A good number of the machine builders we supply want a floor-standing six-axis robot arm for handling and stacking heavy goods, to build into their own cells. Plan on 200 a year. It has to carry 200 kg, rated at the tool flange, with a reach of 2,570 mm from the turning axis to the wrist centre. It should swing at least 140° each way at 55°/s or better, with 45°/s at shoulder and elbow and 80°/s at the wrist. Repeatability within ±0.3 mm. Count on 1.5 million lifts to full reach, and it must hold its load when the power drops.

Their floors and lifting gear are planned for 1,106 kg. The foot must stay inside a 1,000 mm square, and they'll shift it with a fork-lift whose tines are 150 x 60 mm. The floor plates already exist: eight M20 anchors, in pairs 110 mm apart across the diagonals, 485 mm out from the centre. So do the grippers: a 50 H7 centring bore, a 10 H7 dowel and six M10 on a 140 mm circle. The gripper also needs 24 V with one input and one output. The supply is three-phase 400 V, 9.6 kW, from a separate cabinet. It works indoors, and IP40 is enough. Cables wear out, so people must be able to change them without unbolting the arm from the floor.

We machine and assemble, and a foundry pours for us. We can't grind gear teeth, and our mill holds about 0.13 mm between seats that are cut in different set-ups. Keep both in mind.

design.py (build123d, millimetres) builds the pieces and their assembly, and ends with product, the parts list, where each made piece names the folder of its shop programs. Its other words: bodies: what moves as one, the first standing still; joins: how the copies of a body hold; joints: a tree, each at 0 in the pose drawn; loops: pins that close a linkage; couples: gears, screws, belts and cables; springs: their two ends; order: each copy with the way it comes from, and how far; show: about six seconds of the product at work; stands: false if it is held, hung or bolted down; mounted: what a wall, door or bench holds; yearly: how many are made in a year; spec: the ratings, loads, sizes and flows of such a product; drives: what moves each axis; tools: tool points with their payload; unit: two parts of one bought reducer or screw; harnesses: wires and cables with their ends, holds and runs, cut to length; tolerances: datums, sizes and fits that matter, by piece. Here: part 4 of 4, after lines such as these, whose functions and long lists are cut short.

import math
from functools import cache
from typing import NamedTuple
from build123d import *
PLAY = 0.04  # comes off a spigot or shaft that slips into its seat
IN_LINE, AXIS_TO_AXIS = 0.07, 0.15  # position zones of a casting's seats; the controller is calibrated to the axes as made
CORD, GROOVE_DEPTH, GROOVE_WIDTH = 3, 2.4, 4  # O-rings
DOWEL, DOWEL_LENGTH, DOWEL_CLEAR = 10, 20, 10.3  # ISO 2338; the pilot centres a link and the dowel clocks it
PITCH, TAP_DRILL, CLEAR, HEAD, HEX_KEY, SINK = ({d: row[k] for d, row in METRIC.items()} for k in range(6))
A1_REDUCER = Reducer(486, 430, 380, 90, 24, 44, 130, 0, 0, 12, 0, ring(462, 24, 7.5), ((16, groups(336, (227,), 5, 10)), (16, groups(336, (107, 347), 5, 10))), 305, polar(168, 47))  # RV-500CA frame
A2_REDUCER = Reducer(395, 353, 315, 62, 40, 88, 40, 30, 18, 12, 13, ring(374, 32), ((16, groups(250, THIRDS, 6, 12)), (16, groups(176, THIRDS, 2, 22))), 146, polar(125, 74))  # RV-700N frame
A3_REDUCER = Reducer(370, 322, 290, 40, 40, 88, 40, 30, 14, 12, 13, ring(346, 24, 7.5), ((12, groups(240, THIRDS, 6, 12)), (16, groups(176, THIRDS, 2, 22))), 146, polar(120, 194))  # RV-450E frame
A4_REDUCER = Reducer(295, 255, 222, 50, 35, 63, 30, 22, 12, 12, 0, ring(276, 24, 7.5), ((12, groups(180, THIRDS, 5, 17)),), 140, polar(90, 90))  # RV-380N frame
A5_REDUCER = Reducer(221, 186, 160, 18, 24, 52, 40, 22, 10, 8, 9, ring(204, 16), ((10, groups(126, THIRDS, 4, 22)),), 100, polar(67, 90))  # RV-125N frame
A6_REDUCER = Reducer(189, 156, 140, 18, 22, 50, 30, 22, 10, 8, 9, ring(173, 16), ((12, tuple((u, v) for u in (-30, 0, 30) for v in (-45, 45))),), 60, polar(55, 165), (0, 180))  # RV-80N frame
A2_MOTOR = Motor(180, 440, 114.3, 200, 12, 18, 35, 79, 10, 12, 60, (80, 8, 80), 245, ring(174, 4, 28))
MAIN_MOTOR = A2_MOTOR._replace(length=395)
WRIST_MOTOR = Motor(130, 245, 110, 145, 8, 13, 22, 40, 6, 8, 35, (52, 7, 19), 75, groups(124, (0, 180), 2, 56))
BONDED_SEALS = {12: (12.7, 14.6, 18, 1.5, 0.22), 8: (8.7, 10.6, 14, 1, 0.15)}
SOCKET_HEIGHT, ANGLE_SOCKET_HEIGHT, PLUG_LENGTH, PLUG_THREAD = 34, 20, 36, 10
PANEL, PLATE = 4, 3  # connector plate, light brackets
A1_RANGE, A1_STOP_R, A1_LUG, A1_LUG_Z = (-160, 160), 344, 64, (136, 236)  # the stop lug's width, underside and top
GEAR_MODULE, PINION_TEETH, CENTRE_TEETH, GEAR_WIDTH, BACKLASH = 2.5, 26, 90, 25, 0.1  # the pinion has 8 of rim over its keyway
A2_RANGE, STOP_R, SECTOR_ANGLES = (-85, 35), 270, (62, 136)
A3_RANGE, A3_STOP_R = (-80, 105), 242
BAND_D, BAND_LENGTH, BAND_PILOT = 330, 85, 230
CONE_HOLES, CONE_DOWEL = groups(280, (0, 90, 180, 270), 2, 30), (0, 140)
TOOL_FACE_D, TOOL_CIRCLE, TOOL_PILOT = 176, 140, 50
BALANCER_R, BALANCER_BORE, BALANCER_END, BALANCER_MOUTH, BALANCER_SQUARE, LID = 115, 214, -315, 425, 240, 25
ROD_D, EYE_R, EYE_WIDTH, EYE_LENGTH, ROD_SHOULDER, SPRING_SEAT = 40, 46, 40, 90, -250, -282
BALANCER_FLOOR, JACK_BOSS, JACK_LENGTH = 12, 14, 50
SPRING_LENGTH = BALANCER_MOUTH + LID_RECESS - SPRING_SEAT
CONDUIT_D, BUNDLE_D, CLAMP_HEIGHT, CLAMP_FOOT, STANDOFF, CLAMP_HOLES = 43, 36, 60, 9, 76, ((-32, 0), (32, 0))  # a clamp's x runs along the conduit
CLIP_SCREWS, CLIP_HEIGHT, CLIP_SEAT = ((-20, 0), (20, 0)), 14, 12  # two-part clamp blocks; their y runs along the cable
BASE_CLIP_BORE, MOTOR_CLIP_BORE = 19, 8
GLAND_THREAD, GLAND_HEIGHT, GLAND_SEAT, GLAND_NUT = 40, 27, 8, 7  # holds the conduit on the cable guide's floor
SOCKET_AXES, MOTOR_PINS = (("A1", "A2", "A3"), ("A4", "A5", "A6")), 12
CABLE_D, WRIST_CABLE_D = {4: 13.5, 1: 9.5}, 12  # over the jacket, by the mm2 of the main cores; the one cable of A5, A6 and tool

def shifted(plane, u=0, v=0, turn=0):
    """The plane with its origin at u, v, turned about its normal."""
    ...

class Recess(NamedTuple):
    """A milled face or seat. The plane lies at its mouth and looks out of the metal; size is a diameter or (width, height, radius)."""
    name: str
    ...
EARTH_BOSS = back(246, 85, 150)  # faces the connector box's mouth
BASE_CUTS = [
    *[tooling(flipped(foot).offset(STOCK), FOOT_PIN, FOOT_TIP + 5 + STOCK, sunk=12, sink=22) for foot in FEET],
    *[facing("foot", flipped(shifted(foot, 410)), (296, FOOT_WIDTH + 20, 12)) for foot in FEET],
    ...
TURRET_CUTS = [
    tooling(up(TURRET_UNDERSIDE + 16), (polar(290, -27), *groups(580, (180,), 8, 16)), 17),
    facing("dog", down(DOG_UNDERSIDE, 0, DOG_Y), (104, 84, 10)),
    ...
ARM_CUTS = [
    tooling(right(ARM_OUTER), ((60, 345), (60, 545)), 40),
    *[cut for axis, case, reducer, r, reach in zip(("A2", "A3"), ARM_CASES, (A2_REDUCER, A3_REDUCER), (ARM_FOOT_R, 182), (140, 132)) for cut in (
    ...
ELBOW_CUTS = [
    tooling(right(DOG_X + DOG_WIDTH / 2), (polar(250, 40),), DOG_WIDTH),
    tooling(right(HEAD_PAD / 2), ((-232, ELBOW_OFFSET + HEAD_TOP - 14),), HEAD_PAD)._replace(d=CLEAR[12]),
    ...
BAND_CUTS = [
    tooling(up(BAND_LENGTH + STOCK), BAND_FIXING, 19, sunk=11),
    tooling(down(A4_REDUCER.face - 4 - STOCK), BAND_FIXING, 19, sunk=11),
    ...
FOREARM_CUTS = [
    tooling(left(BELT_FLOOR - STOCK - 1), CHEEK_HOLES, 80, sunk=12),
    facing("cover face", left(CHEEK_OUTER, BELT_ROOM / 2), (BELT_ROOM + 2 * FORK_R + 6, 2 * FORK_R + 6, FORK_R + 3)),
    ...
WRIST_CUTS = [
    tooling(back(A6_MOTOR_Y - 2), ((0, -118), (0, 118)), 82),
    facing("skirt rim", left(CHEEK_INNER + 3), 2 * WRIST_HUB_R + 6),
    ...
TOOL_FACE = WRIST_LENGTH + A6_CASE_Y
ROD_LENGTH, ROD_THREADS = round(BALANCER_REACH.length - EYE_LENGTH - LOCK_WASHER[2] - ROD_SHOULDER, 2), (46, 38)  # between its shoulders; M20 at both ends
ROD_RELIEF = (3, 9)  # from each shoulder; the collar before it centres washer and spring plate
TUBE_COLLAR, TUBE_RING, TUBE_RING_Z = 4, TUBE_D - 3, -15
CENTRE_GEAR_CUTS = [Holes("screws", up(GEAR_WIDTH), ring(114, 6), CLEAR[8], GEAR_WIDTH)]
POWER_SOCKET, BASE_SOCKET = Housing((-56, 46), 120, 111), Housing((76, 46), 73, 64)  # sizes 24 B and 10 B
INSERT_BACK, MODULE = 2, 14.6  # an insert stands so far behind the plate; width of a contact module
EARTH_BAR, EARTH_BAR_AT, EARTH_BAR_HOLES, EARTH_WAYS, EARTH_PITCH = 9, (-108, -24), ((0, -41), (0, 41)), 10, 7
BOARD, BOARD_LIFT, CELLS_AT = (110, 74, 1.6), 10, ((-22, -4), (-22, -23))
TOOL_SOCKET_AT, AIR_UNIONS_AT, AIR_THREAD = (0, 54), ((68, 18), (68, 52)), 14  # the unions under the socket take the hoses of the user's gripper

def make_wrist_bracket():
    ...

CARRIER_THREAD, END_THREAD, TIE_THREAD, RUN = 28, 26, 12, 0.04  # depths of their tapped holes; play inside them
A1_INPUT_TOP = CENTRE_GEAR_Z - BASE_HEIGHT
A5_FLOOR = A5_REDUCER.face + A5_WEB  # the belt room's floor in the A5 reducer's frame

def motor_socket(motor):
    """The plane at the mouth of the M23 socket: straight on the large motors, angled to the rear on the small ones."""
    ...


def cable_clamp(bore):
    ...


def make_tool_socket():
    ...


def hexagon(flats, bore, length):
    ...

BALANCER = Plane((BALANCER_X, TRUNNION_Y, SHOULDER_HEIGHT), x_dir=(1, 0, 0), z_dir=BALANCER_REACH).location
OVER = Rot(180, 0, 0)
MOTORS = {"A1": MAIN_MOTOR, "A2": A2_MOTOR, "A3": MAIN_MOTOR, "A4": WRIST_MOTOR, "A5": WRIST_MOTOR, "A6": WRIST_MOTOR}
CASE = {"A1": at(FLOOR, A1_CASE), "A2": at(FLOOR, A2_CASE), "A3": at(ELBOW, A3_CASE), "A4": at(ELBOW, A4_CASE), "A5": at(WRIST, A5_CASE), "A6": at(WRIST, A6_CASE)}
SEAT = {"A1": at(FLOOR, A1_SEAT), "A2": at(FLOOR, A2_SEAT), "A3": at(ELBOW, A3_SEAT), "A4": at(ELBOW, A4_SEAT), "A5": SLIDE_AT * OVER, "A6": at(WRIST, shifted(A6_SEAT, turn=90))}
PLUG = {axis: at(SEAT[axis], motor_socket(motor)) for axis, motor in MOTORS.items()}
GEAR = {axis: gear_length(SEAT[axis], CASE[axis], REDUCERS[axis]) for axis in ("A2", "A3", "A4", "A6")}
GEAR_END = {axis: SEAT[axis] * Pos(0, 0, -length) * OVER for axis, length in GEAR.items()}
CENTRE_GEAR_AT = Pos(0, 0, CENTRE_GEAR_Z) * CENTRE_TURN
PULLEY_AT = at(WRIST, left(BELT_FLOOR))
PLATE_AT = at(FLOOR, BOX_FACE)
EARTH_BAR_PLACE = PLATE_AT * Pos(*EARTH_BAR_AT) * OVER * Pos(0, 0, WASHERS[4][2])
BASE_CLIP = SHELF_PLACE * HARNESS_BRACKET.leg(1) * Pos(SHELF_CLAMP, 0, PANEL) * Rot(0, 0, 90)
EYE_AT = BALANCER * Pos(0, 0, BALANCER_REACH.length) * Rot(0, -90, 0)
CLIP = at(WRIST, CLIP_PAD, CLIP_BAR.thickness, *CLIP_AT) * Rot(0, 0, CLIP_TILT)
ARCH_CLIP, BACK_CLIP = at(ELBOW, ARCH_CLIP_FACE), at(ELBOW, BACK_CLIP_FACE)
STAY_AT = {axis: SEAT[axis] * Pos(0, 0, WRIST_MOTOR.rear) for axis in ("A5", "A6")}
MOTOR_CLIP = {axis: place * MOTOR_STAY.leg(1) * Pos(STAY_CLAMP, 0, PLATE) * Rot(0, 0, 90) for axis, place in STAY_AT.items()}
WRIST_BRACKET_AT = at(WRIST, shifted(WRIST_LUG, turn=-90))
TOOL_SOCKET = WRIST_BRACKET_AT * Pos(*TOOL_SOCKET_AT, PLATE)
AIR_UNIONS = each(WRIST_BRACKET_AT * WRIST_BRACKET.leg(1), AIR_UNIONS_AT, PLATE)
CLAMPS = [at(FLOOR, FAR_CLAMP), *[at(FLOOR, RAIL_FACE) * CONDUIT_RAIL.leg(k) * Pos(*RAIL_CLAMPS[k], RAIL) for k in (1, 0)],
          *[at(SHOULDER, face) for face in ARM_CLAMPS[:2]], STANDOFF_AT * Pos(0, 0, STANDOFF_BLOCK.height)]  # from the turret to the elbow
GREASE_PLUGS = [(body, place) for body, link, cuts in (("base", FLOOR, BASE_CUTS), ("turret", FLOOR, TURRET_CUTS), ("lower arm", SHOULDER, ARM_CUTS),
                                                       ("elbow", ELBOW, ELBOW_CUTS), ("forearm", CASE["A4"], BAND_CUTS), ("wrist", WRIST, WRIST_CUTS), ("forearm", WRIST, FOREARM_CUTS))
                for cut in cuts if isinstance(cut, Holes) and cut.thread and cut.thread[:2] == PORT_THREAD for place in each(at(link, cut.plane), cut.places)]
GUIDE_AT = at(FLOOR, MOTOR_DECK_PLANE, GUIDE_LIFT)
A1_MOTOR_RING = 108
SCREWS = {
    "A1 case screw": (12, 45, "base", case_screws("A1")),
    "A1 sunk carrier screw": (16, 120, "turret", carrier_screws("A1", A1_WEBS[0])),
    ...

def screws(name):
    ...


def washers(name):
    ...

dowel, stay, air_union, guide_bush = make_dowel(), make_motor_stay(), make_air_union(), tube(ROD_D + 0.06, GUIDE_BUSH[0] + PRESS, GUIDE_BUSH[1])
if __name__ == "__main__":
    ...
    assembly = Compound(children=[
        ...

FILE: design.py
        *[place * cable_clamp(MOTOR_CLIP_BORE) for place in MOTOR_CLIP.values()],  # Motor clamp
        WRIST_BRACKET_AT * make_wrist_bracket(),  # Wrist bracket-1
        *[place * air_union for place in AIR_UNIONS],  # Air union
        *[place * Pos(0, 0, -PLATE - 4) * hexagon(17, AIR_THREAD, 4) for place in AIR_UNIONS],  # Air union nut
        TOOL_SOCKET * make_tool_socket(),  # Tool socket-1
        TOOL_SOCKET * Pos(0, 0, -PLATE - 3) * hexagon(19, 16, 3),  # Tool socket nut-1
        *washers("A4 carrier"),  # A4 carrier washer
        *washers("Forearm"),  # Forearm washer
        *washers("A5 carrier"),  # A5 carrier washer
        *washers("Earth"),  # Earth washer
        *washers("Door"),  # Door washer
        *screws("Earth screw"),  # Earth screw
        *screws("Earth bar screw"),  # Earth bar screw
        *screws("Harness bracket screw"),  # Harness bracket screw
        *screws("A1 case screw"),  # A1 case screw
        *screws("A1 carrier screw"),  # A1 carrier screw
        *screws("A1 sunk carrier screw"),  # A1 sunk carrier screw
        *screws("A1 motor screw"),  # A1 motor screw
        *screws("A1 pinion screw"),  # A1 pinion screw
        *screws("Centre gear screw"),  # Centre gear screw
        *screws("A1 buffer screw"),  # A1 buffer screw
        *screws("Tray screw"),  # Tray screw
        *screws("Bonding screw"),  # Bonding screw
        *screws("Guide tube screw"),  # Guide tube screw
        *screws("Door screw"),  # Door screw
        *screws("Guide screw"),  # Guide screw
        *screws("A2 case screw"),  # A2 case screw
        *screws("A2 outer carrier screw"),  # A2 outer carrier screw
        *screws("A2 inner carrier screw"),  # A2 inner carrier screw
        *screws("A2 motor screw"),  # A2 motor screw
        *screws("A2 draw screw"),  # A2 draw screw
        *screws("A2 buffer screw"),  # A2 buffer screw
        *screws("Sector screw"),  # Sector screw
        *screws("Lid screw"),  # Lid screw
        *screws("Near trunnion screw"),  # Near trunnion screw
        *screws("Far trunnion screw"),  # Far trunnion screw
        *screws("Rod pin screw"),  # Rod pin screw
        *screws("Eye bearing screw"),  # Eye bearing screw
        *screws("A3 case screw"),  # A3 case screw
        *screws("A3 outer carrier screw"),  # A3 outer carrier screw
        *screws("A3 inner carrier screw"),  # A3 inner carrier screw
        *screws("A3 motor screw"),  # A3 motor screw
        *screws("A3 draw screw"),  # A3 draw screw
        *screws("A3 buffer screw"),  # A3 buffer screw
        *screws("A4 case screw"),  # A4 case screw
        *screws("A4 carrier screw"),  # A4 carrier screw
        *screws("A4 motor screw"),  # A4 motor screw
        *screws("A4 draw screw"),  # A4 draw screw
        *screws("Forearm screw"),  # Forearm screw
        *screws("A5 case screw"),  # A5 case screw
        *screws("A5 carrier screw"),  # A5 carrier screw
        *screws("A5 motor screw"),  # A5 motor screw
        *screws("Slide screw"),  # Slide screw
        *screws("Tension block screw"),  # Tension block screw
        *screws("Tension screw"),  # Tension screw
        *screws("Motor pulley screw"),  # Motor pulley screw
        *screws("Input pulley screw"),  # Input pulley screw
        *screws("Cover screw"),  # Cover screw
        *screws("A6 case screw"),  # A6 case screw
        *screws("A6 carrier screw"),  # A6 carrier screw
        *screws("A6 motor screw"),  # A6 motor screw
        *screws("A6 draw screw"),  # A6 draw screw
        *screws("Zero mark screw"),  # Zero mark screw
        *screws("Plate screw"),  # Plate screw
        *screws("Socket screw"),  # Socket screw
        *screws("Standoff screw"),  # Standoff screw
        *screws("Board screw"),  # Board screw
        *screws("Base clamp screw"),  # Base clamp screw
        *screws("Turret clamp screw"),  # Turret clamp screw
        *screws("Arm clamp screw"),  # Arm clamp screw
        *screws("Top clamp screw"),  # Top clamp screw
        *screws("Rail screw"),  # Rail screw
        *screws("Guard screw"),  # Guard screw
        *screws("Elbow bracket screw"),  # Elbow bracket screw
        *screws("Post screw"),  # Post screw
        *screws("Clip bar screw"),  # Clip bar screw
        *screws("Cable clamp screw"),  # Cable clamp screw
        *screws("Elbow clamp screw"),  # Elbow clamp screw
        *screws("A5 stay screw"),  # A5 stay screw
        *screws("A6 stay screw"),  # A6 stay screw
        *screws("A5 clamp screw"),  # A5 clamp screw
        *screws("A6 clamp screw"),  # A6 clamp screw
        *screws("Wrist bracket screw"),  # Wrist bracket screw
    ])


def spot(place):
    return [round(v, 3) for v in place.position]


def way(place, axis="z_dir"):
    return [round(v, 6) + 0 for v in getattr(Plane(place), axis)]


MOTOR_COPY = {"A1": ("Main", 1), "A2": ("Shoulder", 1), "A3": ("Main", 2), "A4": ("Wrist", 1), "A5": ("Wrist", 2), "A6": ("Wrist", 3)}
PLUG_COPY = dict(zip(MOTORS, [f"{name}-{k}" for name in ("Motor plug", "Wrist motor plug") for k in (1, 2, 3)]))


def part(axis, what):
    return f"{axis} {what}-1"


def motor(axis, what="motor"):
    return "{} {what}-{}".format(*MOTOR_COPY[axis], what=what)


# ================================================================ wiring
# The controller stands in a cabinet of its own, and its two trunk cables plug into the base: X1 (motors and brakes) and X2 (encoders and tool).
#   400 V, three phases, from each axis's servo drive: A1 and A3 13.5 A, A2 17 A (peaks of 40 and 45 A), A4 to A6 5.5 A (peaks of 17 A); the drives trip on overload, and the controller caps their total draw at 9.6 kW
#   24 V from each drive's brake output: 1 A on A1 to A3, 0.8 A on A4 to A6; the cabinet's stop circuit cuts drives and brake supply, and the brakes fall in
#   5 V from each drive's encoder port: 0.15 A, with one screened RS-485 pair
#   3.6 V from the two cells of the battery board, each fused at 100 mA: 0.1 mA for each encoder while the controller is off
#   24 V, fused at 2 A in the cabinet, with one input and one output, to the tool socket on the wrist
# A hybrid cable carries phases, earth, brake, encoder and battery to each motor; A5, A6 and the tool share one. The jackets end at the turret's clamp, and the cores pass A1 loose:
# the 330 that lie on the axis take 490 degrees a metre, where the thickest core bears 1100 and a screened pair 600.
# Earth cores, screens, both sockets' frames and the base meet on the plate's earth bar; serrated washers bond bar, plate and door through the coat.
def motor_cores(axis):
    """Net, colour, mm2, amps and the base's contact, for each pin of a motor's plug."""
    k, small = list(MOTORS).index(axis), MOTORS[axis] is WRIST_MOTOR
    mm2, amps, brake, modules = (1, 5.5, 0.8, "X1 wrist") if small else (4, 17 if axis == "A2" else 13.5, 1, "X1 main")
    rows = ((modules, k % 3, mm2, amps, {"U": "brown", "V": "black", "W": "grey"}), ("earth bar", k, mm2, 0, {"PE": "green-yellow"}),
            ("X1 brakes", k, 0.34, brake, {"BRAKE+": "red", "BRAKE-": "blue"}), ("X2", 2 * k, 0.25, 0.15, {"5V": "pink", "GND": "white"}),
            ("X2", 2 * k + 1, 0.14, 0.02, {"DATA+": "green", "DATA-": "yellow"}), (f"battery {1 + small}", k % 3, 0.14, 0.001, {"BAT": "orange", "BAT-": "violet"}))
    return [(net if net in ("PE", "BAT-") else f"{axis}_{net}", colour, size, current, (end, slot * len(cores) + pin))
            for end, slot, size, current, cores in rows for pin, (net, colour) in enumerate(cores.items(), 1)]


CORES = {**{axis: motor_cores(axis) for axis in MOTORS},
         "tool": [(f"TOOL_{net}", colour, 0.5, amps, ("X2", pin))
                  for pin, (net, colour, amps) in enumerate((("24V", "brown", 2), ("OUT", "white", 0.5), ("GND", "blue", 2), ("IN", "black", 0.01)), 37)]}
WRIST_ENDS = ("A5", "A6", "tool")  # they share one cable as far as the forearm's clamp


def jacket_pin(end, pin):
    return MOTOR_PINS * list(CORES).index(end) + pin


def motor_cable(axis):
    mm2 = CORES[axis][0][2]
    return {"kind": f"4x{mm2} screened torsion robot cable, hybrid, with brake and encoder pairs", "d": CABLE_D[mm2], "from": "jackets", "to": axis,
            "cores": [[net, str(jacket_pin(axis, pin)), str(pin), f"{colour} {size} mm2", amps] for pin, (net, colour, size, amps, _) in enumerate(CORES[axis], 1)]}


def wrist_cable():
    return {"kind": "8x1 screened torsion robot cable, hybrid, with brake, encoder and tool pairs", "d": WRIST_CABLE_D, "from": "jackets", "to": "split",
            "cores": [[net, *[str(jacket_pin(end, pin))] * 2, f"{colour} {size} mm2", amps] for end in WRIST_ENDS for pin, (net, colour, size, amps, _) in enumerate(CORES[end], 1)]}


def stripped(end, in_fork):
    """The cores beyond a jacket's end, in the base or in the fork: net, colour, mm2, amps, and the contacts that they run between."""
    return [(*core, *((("split", jacket_pin(end, pin)), (end, pin)) if in_fork else (contact, ("jackets", jacket_pin(end, pin)))))
            for pin, (*core, contact) in enumerate(CORES[end], 1)]


def data_pair(axis, in_fork=False):
    pair = [core for core in stripped(axis, in_fork) if "DATA" in core[0]]
    return {"kind": "2x0.14 screened torsion robot cable, twisted pair", "d": 3, "from": pair[0][4][0], "to": pair[0][5][0],
            "cores": [[net, str(start[1]), str(stop[1]), colour, amps] for net, colour, _, amps, start, stop in pair]}


def loose_cores(end, in_fork=False):
    return [[net, "{}.{}".format(*start), "{}.{}".format(*stop), f"{size} mm2 PTFE flex 600 V {colour}", amps]
            for net, colour, size, amps, start, stop in stripped(end, in_fork) if "DATA" not in net]


def insert_end(housing, u, **more):
    place = PLATE_AT * Pos(*housing.at) * Pos(u, 0, -INSERT_BACK)
    return {"at": spot(place), "out": way(place * OVER), "row": way(place, "x_dir"), **more}


def hold(copy, place, height=CLAMP_HEIGHT, axis="x_dir"):
    return {"by": copy, "at": spot(place * Pos(0, 0, height)), "along": way(place, axis)}


CLAMP_COPIES = ["Bundle clamp-1", *[f"Conduit clamp-{k}" for k in range(1, 6)]]
HARNESSES = [{
    "name": "Arm", "after": "Tool socket nut-1",
    "ends": {**{f"X1 {name}": insert_end(POWER_SOCKET, middle * MODULE, on="Connector plate-1", drawn="Power socket-1", by=f"heavy-duty {pins}", amps=amps, mm2=mm2, fitted_in_place=True)
                for name, middle, pins, amps, mm2 in (("main", -1.5, 9, 40, 6), ("wrist", 1, 12, 16, 4), ("brakes", 2.5, 12, 10, 2.5))},
             "X2": insert_end(BASE_SOCKET, 0, on="Connector plate-1", drawn="Base socket-1", by="heavy-duty 42", amps=10, mm2=2.5, fitted_in_place=True),
             "X1 frame": insert_end(POWER_SOCKET, 5 - POWER_SOCKET.insert / 2, on="Power socket-1", by="ferrule"),
             "X2 frame": insert_end(BASE_SOCKET, 5 - BASE_SOCKET.insert / 2, on="Base socket-1", by="ferrule"),
             "earth bar": {"on": "Earth bar-1", "by": "ferrule", "at": spot(EARTH_BAR_PLACE * Pos(EARTH_BAR / 2, 0, EARTH_BAR / 2)), "out": way(EARTH_BAR_PLACE, "x_dir"),
                           "row": way(EARTH_BAR_PLACE, "y_dir"), "pitch": EARTH_PITCH},
             "jackets": {"by": "strip", "body": "turret", "at": spot(CLAMPS[0] * Pos(-50, 0, CLAMP_HEIGHT)), "along": way(CLAMPS[0], "x_dir")},
             "split": {"by": "strip", "body": "forearm", "at": spot(CLIP * Pos(0, 40, CLIP_HEIGHT)), "along": way(CLIP, "y_dir")},
             **{f"battery {k}": {"board": "Battery board-1", "ref": f"J{k}", "keyed": "labels; both carry the same supply"} for k in (1, 2)},
             **{axis: {"on": motor(axis), "drawn": PLUG_COPY[axis], "by": f"M23 {MOTOR_PINS}", "at": spot(place * Pos(0, 0, PLUG_LENGTH)), "out": way(place),
                       "fitted_in_place": True, "keyed": f"label {axis}"} for axis, place in PLUG.items()},
             "earth": {"on": "Earth screw-1", "by": "ring M6", "at": spot(EARTH_BOSS.location), "out": [0, 0, -1], "row": way(EARTH_BOSS.location)},
             "tool": {"on": "Wrist bracket-1", "drawn": "Tool socket-1", "by": "M12 4", "at": spot(TOOL_SOCKET * Pos(0, 0, -15)), "out": way(TOOL_SOCKET * OVER), "fitted_in_place": True}},

    "holds": {**{name: hold(copy, place) for name, copy, place in zip(("cheek", "rail end", "rail", "arm foot", "arm middle", "arm top"), CLAMP_COPIES, CLAMPS)},
              "base": {**hold("Base clamp-1", BASE_CLIP, CLIP_HEIGHT, "y_dir"), "after": "Base clamp-1"},
              "guide": hold("Conduit gland-1", GUIDE_AT, GLAND_SEAT + GLAND_HEIGHT / 2, "z_dir"),
              "breakout": {"at": spot(CLAMPS[0] * Pos(50, 0, CLAMP_HEIGHT)), "along": way(CLAMPS[0], "x_dir")},
              "fork": {"at": [-330, 400, 540], "along": [0, -1, 0.3]},
              **{name: hold(copy, place, CLIP_HEIGHT, "y_dir")
                 for name, copy, place in (("forearm", "Cable clamp-1", CLIP), ("arch", "Arch clamp-1", ARCH_CLIP), ("back", "Back clamp-1", BACK_CLIP),
                                           *[(f"{axis} stay", f"Motor clamp-{k}", place) for k, (axis, place) in enumerate(MOTOR_CLIP.items(), 1)])}},
    "runs": [*[{"via": [f"battery {k}", 300, [x, 320, 160], [2 * x, 290, 115], [x, 315, 70], "base"], "cover": "sleeve"} for k, x in ((1, -30), (2, 45))],  # the slack lets the door be drawn clear
             *[{"via": [end, length, "base"], "cover": "ties"} for end, length in (("X1 main", 195), ("X1 wrist", 175), ("X1 brakes", 165), ("X2", 170))],
             {"via": ["earth bar", 225, [-70, 345, 110], "base"], "cover": "ties"},
             ["X1 frame", 115, [-100, 350, 85], "earth bar"], ["X2 frame", 205, [45, 345, 65], [0, 325, 85], [-60, 345, 115], "earth bar"],
             ["earth bar", 480, [-85, 320, 140], [-40, 240, 100], [50, 230, 85], [85, 255, 80], "earth"],
             # the bow on the tray lets the panel be drawn out until its clamp is in the open
             {"via": ["base", 940, [-60, 130, 30], [-130, 0, 22], [-70, -80, 22], [0, -25, 60], [0, 0, 170], "guide"], "cover": "braid"},
             {"via": ["guide", 490, [0, 8, 470], [-12, 70, 520], [-55, 160, 500], [-120, 250, 440], "jackets"], "cover": "conduit 32"},
             ["jackets", 50, "cheek", 50, "breakout"],
             {"via": ["breakout", 350, [-165, 490, 440], [-245, 535, 475], [-320, 485, 515], "fork"], "cover": "ties"},
             ["fork", 360, "A1"], ["fork", 675, "A2"],
             {"via": ["breakout", 610, [-110, 610, 428], [70, 710, 428], "rail end", 344, "rail", 1000, [323, 34, 435], [318, -143, 504], [313, -286, 644],
                      "arm foot", 420, "arm middle", 347, "arm top"], "cover": "conduit 32"},
             ["arm top", 1010, [320, -420, 1920], [250, -540, 2130], [30, -630, 2170], "arch", 505, [-245, -550, 1950], [-345, -440, 1940], [-390, -390, 1860], "A3"],
             ["arm top", 720, [270, -390, 1890], [150, -340, 1935], [70, -300, 1840], "back", 540, [-90, -175, 1665], [-170, -185, 1760], [-120, -300, 1900], "A4"],
             ["arm top", 1476, [310, -390, 1950], [280, -340, 2160], [190, -440, 2190], [140, -600, 2090], [135, -850, 2020], "forearm", 40, "split"],
             {"via": ["split", 270, [115, -1221, 1960], [20, -1251, 1925], "A5 stay", 39, "A5"], "cover": "sleeve"},
             {"via": ["split", 570, [160, -1276, 1970], [230, -1376, 1920], [200, -1446, 1850], [110, -1466, 1870], "A6 stay", 39, "A6"], "cover": "sleeve"},
             {"via": ["A6 stay", 200, [120, -1578, 1920], [175, -1631, 1925], "tool"], "cover": "sleeve"}],
    "wires": [*[wire for end in CORES for wire in loose_cores(end)], *[wire for end in WRIST_ENDS for wire in loose_cores(end, in_fork=True)],
              *[["PE", f"earth bar.{way_no}", f"{end}.1", f"{mm2} mm2 green-yellow"] for way_no, (end, mm2) in enumerate((("X1 frame", 6), ("X2 frame", 2.5), ("earth", 6)), len(MOTORS) + 1)],
              ["PE", f"earth bar.{EARTH_WAYS}", f"jackets.{jacket_pin('tool', 5)}", "2.5 mm2 PTFE flex 600 V green-yellow"]],  # drains all the screens
    "cables": [*[motor_cable(axis) for axis in MOTORS if axis not in WRIST_ENDS], wrist_cable(),
               *[data_pair(axis) for axis in MOTORS], *[data_pair(axis, in_fork=True) for axis in MOTORS if axis in WRIST_ENDS]]}]

# ================================================================ product
RED, BLACK = "#e8120e paint", "#1c1c1e paint"
UP, DOWN, NEAR, FAR, AHEAD, BEHIND = [0, 0, 1], [0, 0, -1], [1, 0, 0], [-1, 0, 0], [0, -1, 0], [0, 1, 0]
LINKS = ["base", "turret", "lower arm", "elbow", "forearm", "wrist", "flange"]
# range, degrees a second, rated and peak N m at the joint, turns of the reducer's input for one of the joint
# (one less than the reducer's ratio on A1 and A5, whose motors ride with the carrier)
AXES = {"A1": (A1_RANGE, 63, 4900, 12250, 55), "A2": (A2_RANGE, 52, 7000, 17500, 203.5), "A3": (A3_RANGE, 52, 5200, 11000, 192.4),
        "A4": ((-180, 180), 94, 1190, 3100, 162), "A5": ((-95, 95), 101, 1200, 3000, 120), "A6": ((-360, 360), 133, 770, 1950, 101)}
JOINT_AXES = {"A1": UP, "A2": FAR, "A3": FAR, "A4": AHEAD, "A5": FAR, "A6": AHEAD}


def copies(name, *numbers):
    return [f"{name}-{k}" for k in numbers or range(1, len(SCREWS[name][3]) + 1)]


def thread(d, start, end, place=(0, 0), male=False, pitch=None):
    return {"male": male, "d": d, "pitch": pitch or PITCH[d], "from": [*place, start], "to": [*place, end]}


def made(name, material, finish, **more):
    return {name: {"folder": name.lower().replace(" ", "_"), "material": material, "finish": finish, **more}}


def bought(name, what, material, finish, grams, **more):
    return {name: {"bought": what, "material": material, "finish": finish, "grams": grams, **more}}


def reducer_pieces(name, r, what, grams, input_threads=()):
    holes = [thread(d, r.face, r.face - CARRIER_THREAD, p) for d, places in r.carrier_holes for p in places]
    return {**bought(f"{name} reducer case", what, "steel", "blackened steel", grams[0]),
            **bought(f"{name} reducer carrier", what, "steel", "steel", grams[1], threads=holes),
            **bought(f"{name} reducer input", what, "steel", "steel", grams[2], threads=list(input_threads)),
            f"{name} case O-ring": {"bought": f"ORING {r.spigot - 5}x{CORD}", "material": "rubber NBR"},
            f"{name} carrier O-ring": {"bought": f"ORING {r.face_ring}x{CORD}", "material": "rubber NBR"}}


def motor_pieces(name, m, rating, grams):
    what = f"AC servo motor {m.size} frame, 400 V, {rating}, shaft seal, 17-bit multi-turn absolute encoder"
    mouth = motor_socket(m)
    socket = {"male": True, "d": 23, "pitch": 1, "from": list(mouth.origin), "to": list(mouth.offset(-PLUG_THREAD - 2).origin)}
    return {**bought(f"{name} motor", what, "aluminium", BLACK, grams[0], threads=[socket, *[thread(5, m.rear, m.rear - TIE_THREAD, p) for p in m.ties]]),
            **bought(f"{name} motor rotor", what, "steel", "steel", grams[1], threads=[thread(m.end_screw, -m.reach, END_THREAD - m.reach)])}


def seal_pieces(name, d, grams):
    bore, _, outside, thick, _ = BONDED_SEALS[d]
    what = f"bonded seal M{d}, {bore} x {outside} x {thick}, nitrile, 400 bar"
    return {**bought(f"{name} bonded seal ring", what, "steel", "zinc steel", grams[0]), **bought(f"{name} bonded seal lip", what, "rubber NBR", "black rubber", grams[1])}


def put(names, direction, travel):
    return {"put": [names] if isinstance(names, str) else names, "from": direction, "travel": travel}


def along_axes(names, places, travel):
    """One step for each direction that these copies come from."""
    steps = {}
    for name, place in zip(names, places):
        steps.setdefault(tuple(way(place)), []).append(name)
    return [put(group, list(direction), travel) for direction, group in steps.items()]


def fasten(*names):
    return [step for name in names for step in along_axes(copies(name), SCREWS[name][3], SCREWS[name][1] + 5)]


def fit_buffers(axis):
    places = SCREWS[f"{axis} buffer screw"][3]
    return [*along_axes(copies(f"{axis} buffer", 1, 2), places, 20), *along_axes(copies(f"{axis} buffer screw"), places, 70)]


def dowel_of(axis):
    return f"Dowel-{axis[1]}"


def plugs_of(body):
    return [(f"Grease plug-{k}", place) for k, (on, place) in enumerate(GREASE_PLUGS, 1) if on == body]


def close_ports(body, first=0, end=None):
    return along_axes(*zip(*plugs_of(body)[first:end]), 12)


def group(name, first, steps, direction, travel):
    return [{"group": name, "steps": [{"put": [first] if isinstance(first, str) else first}, *steps]}, put("@" + name, direction, travel)]


def fit_reducer(axis, *more):
    out = way(CASE[axis])
    rings = [put(part(axis, "case O-ring"), way(CASE[axis] * OVER), 100), put([part(axis, "carrier O-ring"), dowel_of(axis)], out, 50)]
    return [*group(f"{axis} reducer", [part(axis, "reducer case"), part(axis, "reducer carrier"), *more], rings, out, 110), *fasten(f"{axis} case screw")]


def bonded_seal(axis):
    size, k = {"A2": ("Main", 1), "A3": ("Main", 2), "A4": ("Wrist", 1), "A6": ("Wrist", 2)}[axis]
    return [f"{size} bonded seal {what}-{k}" for what in ("ring", "lip")]


def fit_motor(axis, steps=None):
    steps = steps or [put(part(axis, "reducer input"), way(GEAR_END[axis]), 90), put(bonded_seal(axis), way(GEAR_END[axis]), 10), *fasten(f"{axis} draw screw")]
    return [*group(f"{axis} drive", [motor(axis), motor(axis, "motor rotor")], steps, way(SEAT[axis]), 190), *fasten(f"{axis} motor screw")]


def case_side(axis):
    return [part(axis, "reducer case"), part(axis, "case O-ring")]


def carrier_side(axis):
    return [part(axis, "reducer carrier"), part(axis, "carrier O-ring"), dowel_of(axis)]


def seats(cuts, datum, *more):
    """Every seat of a casting is H7; those of reducers and motors are placed from the datum seat, most closely on its own axis."""
    fits = [cut for cut in cuts if isinstance(cut, Recess) and cut.fit]
    first = next(cut for cut in fits if cut.name == datum)
    face = shifted(first.plane.offset(-first.depth), first.size / 2 - 3) if "pilot" in first.name else shifted(first.plane, first.size / 2 + 2.5)

    def position(cut):
        if cut is first or not cut.name.endswith(("case seat", "pilot")):
            return {}
        return {"position": IN_LINE if (cut.plane.origin - first.plane.origin).cross(first.plane.z_dir).length < 1 else AXIS_TO_AXIS}

    return {"general": "ISO 2768-mK", "datums": [spot(face.location), spot(shifted(first.plane.offset(-first.depth / 2), first.size / 2).location)],
            "features": [{"at": spot(cut.plane.offset(-cut.depth / 2).location), "d": cut.size, "size": "H7", **position(cut)} for cut in fits] + list(more)}


def hinge(name, on, moves, place, axis, **more):
    return {"name": name, "type": "hinge", "on": on, "moves": moves, "at": spot(place), "axis": axis, **more}


def washers_of(name):
    return [copy.replace("screw", "washer") for copy in copies(f"{name} screw")]


ON_ALUMINIUM = ("A4 carrier", "Forearm", "A5 carrier")  # these screws' heads have washers
BODIES = {
    "base": ["Base-1"],
    "turret": ["Turret-1", *carrier_side("A1"), *case_side("A2"), motor("A1"), motor("A2"), PLUG_COPY["A1"], PLUG_COPY["A2"], "Main input seal-1", "Cable tube-1", "Cable guide-1",
               "Conduit gland-1", "Gland nut-1", "Tube O-ring-1", "A1 motor O-ring-1", *copies("Trunnion pin", 1, 2), "Gear bearing inner ring-1",
               *copies("A1 buffer", 1, 2), *copies("A2 buffer", 1, 2), "Conduit rail-1", "Conduit guard-1", *CLAMP_COPIES[:3]],
    "lower arm": ["Lower arm-1", *carrier_side("A2"), *carrier_side("A3"), "Stop sector-1", "Stop heel-1", "Rod pin-1", "Eye bearing inner ring-1", "End washer-2",
                  *copies("A3 buffer", 1, 2), "Clamp standoff-1", *CLAMP_COPIES[3:]],
    "elbow": ["Elbow housing-1", *case_side("A3"), *case_side("A4"), motor("A3"), motor("A4"), PLUG_COPY["A3"], PLUG_COPY["A4"], "Main input seal-2", "Wrist input seal-1",
              "Elbow bracket-1", "Cable post-1", "Arch clamp-1", "Back clamp-1"],
    "forearm": ["Forearm-1", "Roll band-1", "Dowel-7", *carrier_side("A4"), *carrier_side("A5"), motor("A5"), PLUG_COPY["A5"], "Wrist input seal-2", "Belt cover-1", "Motor slide-1",
                *copies("Slide washer", 1, 2, 3, 4), "Tension block-1", "Timing belt-1", *copies("Input bearing outer ring", 1, 2), "Clip bar-1", "Cable clamp-1",
                "Motor stay-1", "Motor clamp-1", *[copy for name in ON_ALUMINIUM for copy in washers_of(name)]],
    "wrist": ["Wrist body-1", *case_side("A5"), *case_side("A6"), motor("A6"), PLUG_COPY["A6"], "Wrist input seal-3", "Wrist bracket-1", "Tool socket-1", "Tool socket nut-1",
              "Motor stay-2", "Motor clamp-2", *copies("Air union", 1, 2), *copies("Air union nut", 1, 2)],
    "flange": ["Tool flange-1", *carrier_side("A6")],
    "balancer": ["Balancer housing-1", "Balancer lid-1", "Guide tube-1", *copies("Guide bush", 1, 2), "Rod wiper-1", "Balancer spring-1", *copies("Trunnion bush", 1, 2),
                 "Spring liner-1", "Jack screw-1", "Jack nut-1"],
    "balancer rod": ["Balancer rod-1", "Spring plate-1", "Rod nut-1", "Eye lock washer-1", "Rod eye-1", "Grease nipple-1", "Eye bearing outer ring-1"],
    "A1 input": ["A1 reducer input-1", "A1 centre gear-1", "Gear bearing outer ring-1"],
    "A1 rotor": [motor("A1", "motor rotor"), "A1 pinion-1", "End washer-1"],
    "A5 input": ["A5 reducer input-1", *copies("Input bearing inner ring", 1, 2), "Bearing spacer-1", "Pulley key-1", "Input pulley-1", "Pulley washer-1"],
    "A5 rotor": [motor("A5", "motor rotor"), "Motor pulley-1", "Pulley washer-2"],
    **{f"{axis} rotor": [motor(axis, "motor rotor"), part(axis, "reducer input"), *bonded_seal(axis)] for axis in GEAR}}
BRIGHT_SCREWS = ("A1 case screw", "A1 carrier screw", "A1 sunk carrier screw", "Lid screw", "Wrist bracket screw", "A2 motor screw", "A3 motor screw", "Bonding screw", "Zero mark screw",
                 "Earth screw", "Earth bar screw", "Door screw")
OUTWARD, INWARD = way(BALANCER), way(BALANCER * OVER)

product = {
    "name": "Six-axis industrial robot arm, 200 kg payload",
    "yearly": 200,
    "pieces": {
        **made("Base", "cast iron", BLACK),
        **made("Turret", "ductile iron", RED),
        **made("Lower arm", "ductile iron", RED),
        # the foundry heat-treats every A356 casting to T6 before it is machined
        **made("Elbow housing", "aluminium A356", RED),
        **made("Roll band", "aluminium A356", BLACK),
        **made("Forearm", "aluminium A356", RED),
        **made("Belt cover", "aluminium A356", BLACK),
        **made("Wrist body", "aluminium A356", RED),
        **made("Tool flange", "alloy steel 42CrMo4", "blackened steel"),
        **made("Balancer housing", "aluminium A356", BLACK),
        **made("Balancer lid", "structural steel S355", BLACK),
        **made("Guide tube", "steel C45", "blackened steel"),
        **made("Balancer rod", "hardened shaft steel", "steel",
               threads=[thread(20, -ROD_RELIEF[1], -ROD_THREADS[0], male=True), thread(20, ROD_LENGTH + ROD_RELIEF[1], ROD_LENGTH + ROD_THREADS[1], male=True)]),
        **made("Balancer spring", "spring steel", "blackened steel"),
        **made("Spring liner", "acetal (POM)", "white plastic"),
        **made("Spring plate", "steel C45", "blackened steel"),
        **made("Rod eye", "steel C45", "blackened steel",
               threads=[{"male": False, "d": 20, "pitch": PITCH[20], "from": [-EYE_LENGTH, 0, EYE_WIDTH / 2], "to": [ROD_THREADS[1] + 1 - EYE_LENGTH, 0, EYE_WIDTH / 2]}]),
        **made("Rod pin", "alloy steel 42CrMo4", "blackened steel"),
        **made("Trunnion pin", "alloy steel 42CrMo4", "blackened steel"),
        **made("A1 pinion", "alloy steel 42CrMo4", "blackened steel"),
        **made("A1 centre gear", "alloy steel 42CrMo4", "blackened steel"),
        **made("Cable tube", "steel C45", "blackened steel"),
        **made("Cable guide", "aluminium 6061-T6", BLACK),
        **made("Bell mouth", "acetal (POM)", "black plastic"),
        **made("Stop sector", "structural steel S355", BLACK),
        **made("Stop heel", "structural steel S355", BLACK),
        **made("Motor slide", "mild steel S235", "blackened steel"),
        **made("Tension block", "mild steel S235", "blackened steel"),
        **made("Clamp standoff", "aluminium 6061-T6", BLACK),
        **made("Connector plate", "mild steel S235", BLACK),
        **made("Harness bracket", "mild steel S235", BLACK),
        **made("Cable tray", "aluminium 5052-H32", BLACK),
        **made("Battery door", "mild steel S235", BLACK),
        **made("Conduit rail", "mild steel S235", BLACK),
        **made("Conduit guard", "mild steel S235", BLACK),
        **made("Elbow bracket", "mild steel S235", BLACK),
        **made("Wrist bracket", "mild steel S235", BLACK),
        **made("Clip bar", "mild steel S235", BLACK),
        **made("Motor stay", "mild steel S235", BLACK),
        **made("Battery board", "FR4", "green"),
        **reducer_pieces("A1", A1_REDUCER, "hollow cycloidal reducer, RV-500CA class, 4900 N m, ratio 56, with main bearings and output seal", (48000, 74000, 6000),
                         [thread(8, A1_INPUT_TOP, A1_INPUT_TOP - 20, p) for p in CENTRE_GEAR_CUTS[0].places]),
        **reducer_pieces("A2", A2_REDUCER, "cycloidal reducer, RV-700N class, 7000 N m, ratio 203.5, with main bearings and output seal", (28000, 72500, 1500)),
        **reducer_pieces("A3", A3_REDUCER, "cycloidal reducer, RV-450E class, 4410 N m at 15 rpm and 5200 N m at 8.7 rpm, ratio 192.4, with main bearings and output seal", (20500, 44300, 1600)),
        **reducer_pieces("A4", A4_REDUCER, "cycloidal reducer, RV-380N class, 3724 N m, tilting moment 7050 N m, ratio 162, with main bearings and output seal", (14500, 29200, 250)),
        **reducer_pieces("A5", A5_REDUCER, "cycloidal reducer, RV-125N class, 1225 N m, ratio 121, with main bearings and output seal", (5000, 8900, 550),
                         [thread(8, A5_FLOOR + WRIST_MOTOR.reach, A5_FLOOR + WRIST_MOTOR.reach - END_THREAD)]),
        **reducer_pieces("A6", A6_REDUCER, "cycloidal reducer, RV-80N class, 784 N m, ratio 101, with main bearings and output seal", (3200, 6100, 350)),
        **motor_pieces("Main", MAIN_MOTOR, "5.5 kW, 35 N m, 3000 rpm at most, 24 V brake 50 N m", (22500, 10000)),
        **motor_pieces("Shoulder", A2_MOTOR, "7.5 kW, 48 N m, 3000 rpm at most, 24 V brake 72 N m", (28500, 12500)),
        **motor_pieces("Wrist", WRIST_MOTOR, "2 kW, 9.55 N m, 3000 rpm at most, 24 V brake 16 N m", (7300, 3000)),
        **bought("Motor plug", "M23 hybrid servo plug, 12 pins, 630 V, 28 A", "zinc", "#22a86a plastic", 110, threads=[thread(23, 0, -PLUG_THREAD, pitch=1)]),
        **bought("Wrist motor plug", "M23 hybrid servo plug, 12 pins, 630 V, 28 A", "zinc", "black plastic", 110, threads=[thread(23, 0, -PLUG_THREAD, pitch=1)]),
        **bought("Main input seal", "rotary shaft seal 60 x 80 x 8, type A, nbr", "rubber", "black rubber", 40),
        **bought("Wrist input seal", "rotary shaft seal 35 x 52 x 7, type A, nbr", "rubber", "black rubber", 18),
        **seal_pieces("Main", MAIN_MOTOR.end_screw, (1.02, 0.08)),
        **seal_pieces("Wrist", WRIST_MOTOR.end_screw, (0.51, 0.04)),
        **bought("Tube seal", "rotary shaft seal 75 x 95 x 10, type A, nbr", "rubber", "black rubber", 58),
        **bought("Eye bearing outer ring", "spherical plain bearing GE 40 ES-2RS", "steel", "steel", 170),
        **bought("Eye bearing inner ring", "spherical plain bearing GE 40 ES-2RS", "steel", "steel", 150),
        **bought("Trunnion bush", "wrapped composite bush 60 x 65 x 12", "bronze", "bronze", 45),
        **bought("Guide bush", "wrapped composite bush 40 x 44 x 30", "bronze", "bronze", 60),
        **bought("Rod wiper", "metal-cased rod wiper 40 x 50 x 5, nbr", "rubber", "black rubber", 14),
        **bought("Eye lock washer", "wedge-locking washer pair M20, 39 x 3.4", "steel", "zinc steel", 21),
        **bought("Grease nipple", "straight grease nipple with cone head, M6 x 1, hexagon 7", "steel", "zinc steel", 3.1, threads=[thread(6, -5.5, 0, male=True)]),
        **bought("Gear bearing outer ring", "thin section ball bearing 6815, 75 x 95 x 10, radial, 12.5 kN", "bearing steel 100Cr6", "steel", 85),
        **bought("Gear bearing inner ring", "thin section ball bearing 6815, 75 x 95 x 10, radial, 12.5 kN", "bearing steel 100Cr6", "steel", 65),
        **bought("End washer", "washer ISO 7094 M12, 44 x 4", "steel", "zinc steel", 43),
        **bought("Pulley washer", "washer ISO 7094 M8, 28 x 3", "steel", "zinc steel", 13),
        **bought("Slide washer", "washer DIN 7349 M8, 21 x 4", "steel", "zinc steel", 9),
        **bought("Bearing spacer", "spacer ring 25 x 32 x 3", "steel", "steel", 7),
        **bought("Pulley key", "parallel key DIN 6885 A 6 x 6 x 28", "steel", "steel", 8),
        **bought("Input pulley", "timing pulley HTD 8M, 40 teeth, 20 mm belt, bore 22, keyway", "aluminium 6061", "aluminium", 520),
        **bought("Motor pulley", "timing pulley HTD 8M, 30 teeth, 20 mm belt, bore 22, keyway", "aluminium 6061", "aluminium", 280),
        **bought("Timing belt", "timing belt round-tooth 8M, 8 mm pitch, 20 wide, endless, 880 long, 110 teeth", "rubber", "black rubber", 98, flexible=True),
        **bought("A1 buffer", "polyurethane stop buffer 64 x 32 x 50 on a steel plate", "rubber", "black rubber", 165),
        **bought("A2 buffer", "polyurethane stop buffer 50 x 30 on a steel plate", "rubber", "#8a6a2a rubber", 115),
        **bought("A3 buffer", "polyurethane stop buffer 66 x 50 x 30 on a steel plate", "rubber", "black rubber", 195),
        **bought("Grease plug", "taper screw plug DIN906 M10x1, steel, hexagon socket 5", "mild steel S235", "zinc steel", 4, threads=[thread(10, 0, -8, male=True, pitch=1)]),
        **bought("Conduit clamp", "hinged conduit clamp, 43 bore", "PA6", "black plastic", 140),
        **bought("Bundle clamp", "hinged cable clamp, 36 bore", "PA6", "black plastic", 150),
        **bought("Cable clamp", f"two-part cable clamp block, {WRIST_CABLE_D} bore", "PP", "black plastic", 35),
        **bought("Arch clamp", f"two-part cable clamp block, {CABLE_D[4]} bore", "PP", "black plastic", 35),
        **bought("Motor clamp", f"two-part cable clamp block, {MOTOR_CLIP_BORE} bore", "PP", "black plastic", 35),
        **bought("Base clamp", f"two-part cable clamp block, {BASE_CLIP_BORE} bore", "PP", "black plastic", 35),
        **bought("Back clamp", f"two-part cable clamp block, {CABLE_D[1]} bore", "PP", "black plastic", 35),
        **bought("Conduit gland", f"straight conduit gland M{GLAND_THREAD}x1.5, for corrugated conduit of 42.5", "PA6", "black plastic", 40, threads=[thread(GLAND_THREAD, 0, -13, male=True, pitch=1.5)]),
        **bought("Gland nut", f"hex lock nut M{GLAND_THREAD}x1.5, 50 across flats", "PA6", "black plastic", 8, threads=[thread(GLAND_THREAD, 0, GLAND_NUT, pitch=1.5)]),
        **bought("Cable post", "spacer sleeve 10.5 x 18 x 55", "steel", "blackened steel", 72),
        **bought("Power socket", "heavy-duty bulkhead connector size 24 B, frame with earth contact, six modules: 3 x 3 pins 40 A 690 V, 2 x 6 pins 16 A 500 V, 12 pins 10 A 250 V",
                 "aluminium", "grey paint", 380),
        **bought("Base socket", "heavy-duty bulkhead connector size 10 B, crimp insert 42 pins and earth contact, 10 A, 250 V", "aluminium", "grey paint", 220),
        **bought("Earth bar", f"brass earth bar {EARTH_BAR} x {EARTH_BAR}, {EARTH_WAYS} screw terminals to 10 mm2", "brass", "brass", 55),
        **bought("Tool socket", "circular connector M12 A, 4 pins, panel, 250 V, 4 A", "brass", "#22a86a plastic", 20, threads=[thread(16, 0, -15, male=True, pitch=1.5)]),
        **bought("Tool socket nut", "hex lock nut M16x1.5, 19 across flats", "brass", "nickel", 3, threads=[thread(16, 0, 3, pitch=1.5)]),
        **bought("Air union", f"push-in bulkhead union for 6 mm hose, M{AIR_THREAD}x1, 10 bar", "brass", "dark grey plastic", 30, threads=[thread(AIR_THREAD, 0, -14, male=True, pitch=1)]),
        **bought("Air union nut", f"hex lock nut M{AIR_THREAD}x1, 17 across flats", "brass", "nickel", 3, threads=[thread(AIR_THREAD, 0, 4, pitch=1)]),
        **bought("Board standoff", "brass pillar M3 x 10, tapped through, hexagon 5.5", "brass", "brass", 1.8, threads=[thread(3, 0, BOARD_LIFT)]),
        "Input bearing inner ring": {"bought": "BEARING 6005"},
        "Input bearing outer ring": {"bought": "BEARING 6005"},
        "Tube O-ring": {"bought": f"ORING {TUBE_RING}x{CORD}", "material": "rubber NBR"},
        "A1 motor O-ring": {"bought": f"ORING {A1_MOTOR_RING}x{CORD}", "material": "rubber NBR"},
        **{f"{name} washer": {"bought": f"ISO7089 M{SCREWS[name + ' screw'][0]}", "finish": "blackened steel"} for name in ON_ALUMINIUM},
        **bought("Earth washer", "serrated lock washer DIN 6798 A 6.4", "steel", "zinc steel", 0.4),
        **bought("Earth bar washer", "serrated lock washer DIN 6798 A 4.3", "steel", "zinc steel", 0.15),
        **bought("Door washer", "serrated lock washer DIN 6798 A 4.3", "steel", "zinc steel", 0.15),
        "Dowel": {"bought": f"ISO2338 {DOWEL}x{DOWEL_LENGTH}"},
        "Jack screw": {"bought": f"ISO4026 M16x{JACK_LENGTH}", "finish": "blackened steel"},
        "Jack nut": {"bought": "ISO4032 M16", "finish": "blackened steel"},
        "Rod nut": {"bought": "ISO7040 M20"},
        **{name: {"bought": f"ISO4762 M{d}x{length}", "finish": "zinc steel" if name in BRIGHT_SCREWS else "blackened steel"} for name, (d, length, _, _) in SCREWS.items()}},
    "bodies": {body: [*members, *[name for name, _ in plugs_of(body)], *[copy for name, row in SCREWS.items() if row[2] == body for copy in copies(name)]]
               for body, members in BODIES.items()},
    "joins": [*[[liner, "Guide tube-1", "press"] for liner in (*copies("Guide bush", 1, 2), "Rod wiper-1")],
              ["Eye bearing outer ring-1", "Rod eye-1", "press"], ["Gear bearing outer ring-1", "A1 centre gear-1", "press"],
              *[[dowel_of(axis), part(axis, "reducer carrier"), "press"] for axis in AXES], ["Dowel-7", "Roll band-1", "press"],
              *[[bush, "Balancer housing-1", "press"] for bush in copies("Trunnion bush", 1, 2)],
              *[[race, "Forearm-1", "press"] for race in copies("Input bearing outer ring", 1, 2)],
              ["Tube seal-1", "Base-1", "press"], ["Main input seal-1", "Turret-1", "press"], ["Main input seal-2", "Elbow housing-1", "press"],
              ["Wrist input seal-1", "Elbow housing-1", "press"], ["Wrist input seal-2", "Forearm-1", "press"], ["Wrist input seal-3", "Wrist body-1", "press"]],
    "joints": [
        # the ranges are the controller's; A1 to A3 have hard stops beyond them, A4 to A6 none
        *[hinge(axis, LINKS[k], LINKS[k + 1], CASE[axis], JOINT_AXES[axis], range=list(row[0])) for k, (axis, row) in enumerate(AXES.items())],
        hinge("A1 input", "turret", "A1 input", CENTRE_GEAR_AT, UP),
        hinge("A1 rotor", "turret", "A1 rotor", SEAT["A1"], UP),
        hinge("A2 rotor", "turret", "A2 rotor", SEAT["A2"], FAR),
        hinge("A3 rotor", "elbow", "A3 rotor", SEAT["A3"], NEAR),
        hinge("A4 rotor", "elbow", "A4 rotor", SEAT["A4"], AHEAD),
        hinge("A5 input", "forearm", "A5 input", PULLEY_AT, NEAR),
        hinge("A5 rotor", "forearm", "A5 rotor", SEAT["A5"], NEAR),
        hinge("A6 rotor", "wrist", "A6 rotor", SEAT["A6"], AHEAD),
        hinge("trunnion", "turret", "balancer", BALANCER, NEAR),
        {"name": "balancer stroke", "type": "slide", "on": "balancer", "moves": "balancer rod", "at": spot(BALANCER * Pos(0, 0, BALANCER_MOUTH)), "axis": OUTWARD}],
    "loops": [{"between": ["balancer rod", "lower arm"], "at": spot(EYE_AT), "axis": NEAR}],
    "springs": [{"copy": "Balancer spring-1", "from": ["balancer", spot(BALANCER * Pos(0, 0, SPRING_SEAT + SPRING_LENGTH))], "to": ["balancer rod", spot(BALANCER * Pos(0, 0, SPRING_SEAT))]}],
    "couples": [
        *[{"follows": f"{axis} input" if axis in ("A1", "A5") else f"{axis} rotor", "drive": axis, "ratio": row[4],
           "between": [part(axis, "reducer input"), part(axis, "reducer case" if axis == "A5" else "reducer carrier")], "unit": True} for axis, row in AXES.items()],
        {"follows": "A1 rotor", "drive": "A1 input", "ratio": -CENTRE_TEETH / PINION_TEETH, "between": ["A1 pinion-1", "A1 centre gear-1"]},
        {"follows": "A5 rotor", "drive": "A5 input", "between": ["Motor pulley-1", "Input pulley-1"], "belt": "Timing belt-1"}],
    # A2's figures are those of motor and reducer alone; the balancer adds 900 N m at 30 degrees of lean, 1700 at 45 and 3900 at full stretch, which leaves A2 6450 at most
    "drives": [{"joint": axis, "by": [motor(axis), motor(axis, "motor rotor")], "rated": rated, "peak": peak, "speed": speed, "brake": True}
               for axis, (_, speed, rated, peak, _) in AXES.items()],
    # the load's centre lies ahead of the flange; it is taken on the face
    "tools": [{"on": "Tool flange-1", "at": spot(CASE["A6"] * Pos(0, 0, TOOL_FACE)), "payload_kg": 200}],
    "harnesses": HARNESSES,
    "tolerances": {"Base": seats(BASE_CUTS, "A1 case seat"), "Turret": seats(TURRET_CUTS, "A2 case seat"), "Lower arm": seats(ARM_CUTS, "A2 carrier pilot"),
                   "Elbow housing": seats(ELBOW_CUTS, "A3 case seat"),
                   "Roll band": seats(BAND_CUTS, "A4 carrier pilot", {"at": [0, 0, BAND_LENGTH + 2], "d": BAND_PILOT - PLAY, "size": "h7", "position": IN_LINE}),
                   "Forearm": seats(FOREARM_CUTS, "A5 carrier pilot"), "Wrist body": seats(WRIST_CUTS, "A6 case seat"),
                   "Tool flange": {"general": "ISO 2768-mK", "features": [{"at": [0, 0, TOOL_FACE - 4], "d": TOOL_PILOT, "size": "H7"},
                                                                          {"at": [-TOOL_CIRCLE / 2, 0, TOOL_FACE - 4], "d": DOWEL, "size": "H7"},
                                                                          {"at": [0, 0, A6_REDUCER.face - 1.5], "d": A6_REDUCER.carrier, "size": "H7"}]}},
    "order": [
        {"put": ["Base-1"]},
        *fasten("Bonding screw"), put("Cable tray-1", DOWN, 20), *fasten("Tray screw"), *close_ports("base"),
        put("Bell mouth-1", UP, 150), put("Tube seal-1", UP, 110),
        *fit_reducer("A1", "A1 reducer input-1"),
        *group("centre gear", "A1 centre gear-1", [put(["Gear bearing outer ring-1", "Gear bearing inner ring-1"], UP, 20)], UP, 30), *fasten("Centre gear screw"),
        *group("turret", "Turret-1", fit_buffers("A1"), UP, 150),
        *fasten("A1 carrier screw", "A1 sunk carrier screw"), *close_ports("turret"),
        *group("tube", "Cable tube-1", [put("Tube O-ring-1", DOWN, 270)], UP, 290),
        *group("cable guide", "Cable guide-1", [put("Conduit gland-1", UP, 40), put("Gland nut-1", DOWN, 20)], UP, 30), *fasten("Guide screw"),
        *fit_buffers("A2"),
        *fit_reducer("A2"),
        *group("arm", "Lower arm-1", [put("Stop sector-1", FAR, 30), put("Stop heel-1", FAR, 30), *fasten("Sector screw"), *fit_buffers("A3"), *close_ports("lower arm")], NEAR, 260),
        *fasten("A2 outer carrier screw", "A2 inner carrier screw"),
        put("Main input seal-1", FAR, 30), *fit_motor("A2"),
        *group("balancer", "Balancer housing-1", [
            put("Trunnion bush-1", NEAR, 20), put("Trunnion bush-2", FAR, 20), put("Jack screw-1", INWARD, 40), put("Jack nut-1", INWARD, 40), put("Spring liner-1", OUTWARD, 750),
            # the spring is closed in a press, which then pushes the lid home with the rod on the jack screw; it has its fitted length at every step
            *group("spring cartridge", "Balancer lid-1", [
                *group("guide", "Guide tube-1", [put("Guide bush-1", OUTWARD, 50), put("Guide bush-2", INWARD, 40), put("Rod wiper-1", OUTWARD, 20)], OUTWARD, 320), *fasten("Guide tube screw"),
                put("Balancer rod-1", OUTWARD, 800), put("Balancer spring-1", INWARD, 750), put("Spring plate-1", INWARD, 60), put("Rod nut-1", INWARD, 40), put("Eye lock washer-1", OUTWARD, 50),
                *group("eye", "Rod eye-1", [put(["Eye bearing outer ring-1", "Eye bearing inner ring-1"], way(EYE_AT), 40), put("Grease nipple-1", way(EYE_AT, "y_dir"), 10)], OUTWARD, 50)], OUTWARD, 750),
            *fasten("Lid screw")], UP, 400),
        put("Trunnion pin-1", NEAR, 80), put("Trunnion pin-2", FAR, 80), *fasten("Near trunnion screw", "Far trunnion screw"),
        # the jack screw brings the eye in line with this pin
        put("Rod pin-1", NEAR, 200), put("End washer-2", FAR, 20), *fasten("Rod pin screw", "Eye bearing screw"),
        put("A1 motor O-ring-1", UP, 20), *fit_motor("A1", [put("A1 pinion-1", DOWN, 90), put("End washer-1", DOWN, 10), *fasten("A1 pinion screw")]),
        *group("elbow", "Elbow housing-1", [*fit_reducer("A3"), *fit_reducer("A4"), put("Main input seal-2", FAR, 30), put("Wrist input seal-1", BEHIND, 30),
                                            *close_ports("elbow")], FAR, 160),
        *fasten("A3 outer carrier screw", "A3 inner carrier screw"), *fit_motor("A3"), *fit_motor("A4"),
        *group("band", "Roll band-1", [put("Dowel-7", AHEAD, 20), *close_ports("forearm", 0, 1)], AHEAD, 80),
        put(washers_of("A4 carrier"), AHEAD, 10), *fasten("A4 carrier screw"), put("Forearm-1", AHEAD, 40), *close_ports("forearm", 1),
        *[{"put": [name], "path": [[0, -60, 0], [u, 0, v]]} for names in (washers_of("Forearm"), copies("Forearm screw")) for name, (u, v) in zip(names, CONE_HOLES)],
        put(["Input bearing inner ring-1", "Input bearing outer ring-1"], NEAR, 40), put("Wrist input seal-2", NEAR, 30), put("A5 reducer input-1", NEAR, 100),
        put("Bearing spacer-1", FAR, 70), put(["Input bearing inner ring-2", "Input bearing outer ring-2"], FAR, 70), put("Pulley key-1", BEHIND, 10),
        *group("wrist", "Wrist body-1", [*fit_reducer("A5"), *fit_reducer("A6"), *close_ports("wrist"), put("Wrist input seal-3", BEHIND, 30), *fit_motor("A6"),
                                         put("Tool flange-1", AHEAD, 70), *fasten("A6 carrier screw", "Zero mark screw")], NEAR, 120),
        put(washers_of("A5 carrier"), FAR, 50), *fasten("A5 carrier screw"), put("Input pulley-1", FAR, 60), put("Pulley washer-1", FAR, 10), *fasten("Input pulley screw"),
        *group("A5 drive", [motor("A5"), motor("A5", "motor rotor")], [put("Motor slide-1", FAR, 50), *fasten("A5 motor screw"), put("Motor pulley-1", FAR, 50),
                                                                        put("Pulley washer-2", FAR, 10), *fasten("Motor pulley screw")], FAR, 310),
        put(copies("Slide washer", 1, 2, 3, 4), FAR, 40), *fasten("Slide screw"),
        *group("tensioner", "Tension block-1", fasten("Tension screw"), FAR, 50), *fasten("Tension block screw"),
        put("Timing belt-1", FAR, 40), put("Belt cover-1", FAR, 30), *fasten("Cover screw"),
        put("Conduit rail-1", NEAR, 30), put("Conduit guard-1", NEAR, 30), put("Clamp standoff-1", NEAR, 80), *fasten("Rail screw", "Guard screw"),

        *along_axes(CLAMP_COPIES, CLAMPS, 30), *fasten("Turret clamp screw", "Arm clamp screw", "Top clamp screw"),
        put(["Elbow bracket-1", "Cable post-1", "Clip bar-1"], NEAR, 30), *fasten("Elbow bracket screw", "Post screw", "Clip bar screw"),
        put("Cable clamp-1", NEAR, 30), put("Arch clamp-1", way(ARCH_CLIP), 30), put("Back clamp-1", way(BACK_CLIP), 30), *fasten("Cable clamp screw", "Elbow clamp screw"),
        *along_axes(PLUG_COPY.values(), PLUG.values(), 20),  # they are wired to their cables first
        *[step for k, (axis, place) in enumerate(STAY_AT.items(), 1) for step in (
            *group(f"{axis} stay", f"Motor stay-{k}", [put(f"Motor clamp-{k}", way(MOTOR_CLIP[axis]), 30), *fasten(f"{axis} clamp screw")], way(place), 100), *fasten(f"{axis} stay screw"))],
        *group("wrist bracket", "Wrist bracket-1", [put(copies("Air union", 1, 2), DOWN, 30), put(copies("Air union nut", 1, 2), UP, 20)], NEAR, 80),
        *fasten("Wrist bracket screw"), put("Tool socket-1", AHEAD, 30), put("Tool socket nut-1", BEHIND, 30),
        put("Earth washer-1", BEHIND, 10), *fasten("Earth screw"),
        # the loose cores are drawn down the tube and out of the box's mouth; they are plugged and clamped before it, and the panel pushes their slack in
        *group("connector panel", "Connector plate-1", [
            put(["Power socket-1", "Base socket-1"], BEHIND, 20), *fasten("Socket screw"), put(washers_of("Earth bar"), AHEAD, 10), put("Earth bar-1", AHEAD, 20), *fasten("Earth bar screw"),
            put("Harness bracket-1", AHEAD, 20), *fasten("Harness bracket screw"), put("Base clamp-1", UP, 30), *fasten("Base clamp screw")], BEHIND, 200), *fasten("Plate screw"),
        *group("battery door", "Battery door-1", [put(copies("Board standoff", 1, 2, 3, 4), AHEAD, 10), *fasten("Standoff screw"),
                                                  put("Battery board-1", AHEAD, 10), *fasten("Board screw")], BEHIND, 60), put(washers_of("Door"), BEHIND, 10), *fasten("Door screw")],
    "show": [{"move": {"A1": -40, "A2": -45, "A3": 10, "A5": -55}, "seconds": 1.3},
             {"move": {"A1": 0, "A2": 10, "A3": 10, "A5": -90, "A6": 90}, "seconds": 1.3},
             {"move": {"A1": 70, "A2": -30, "A3": 35, "A4": 90, "A5": 30, "A6": 200}, "seconds": 1.6},
             {"move": {"A1": 0, "A2": 0, "A3": 0, "A4": 0, "A5": 0, "A6": 0}, "seconds": 1.8}],
    "stands": False,
    "mounted": ["Base-1"],  # by eight M20 anchors, which belong to the floor
    "spec": {"grams": 1106000, "volts": 400, "watts": 9600, "ip": 40}}
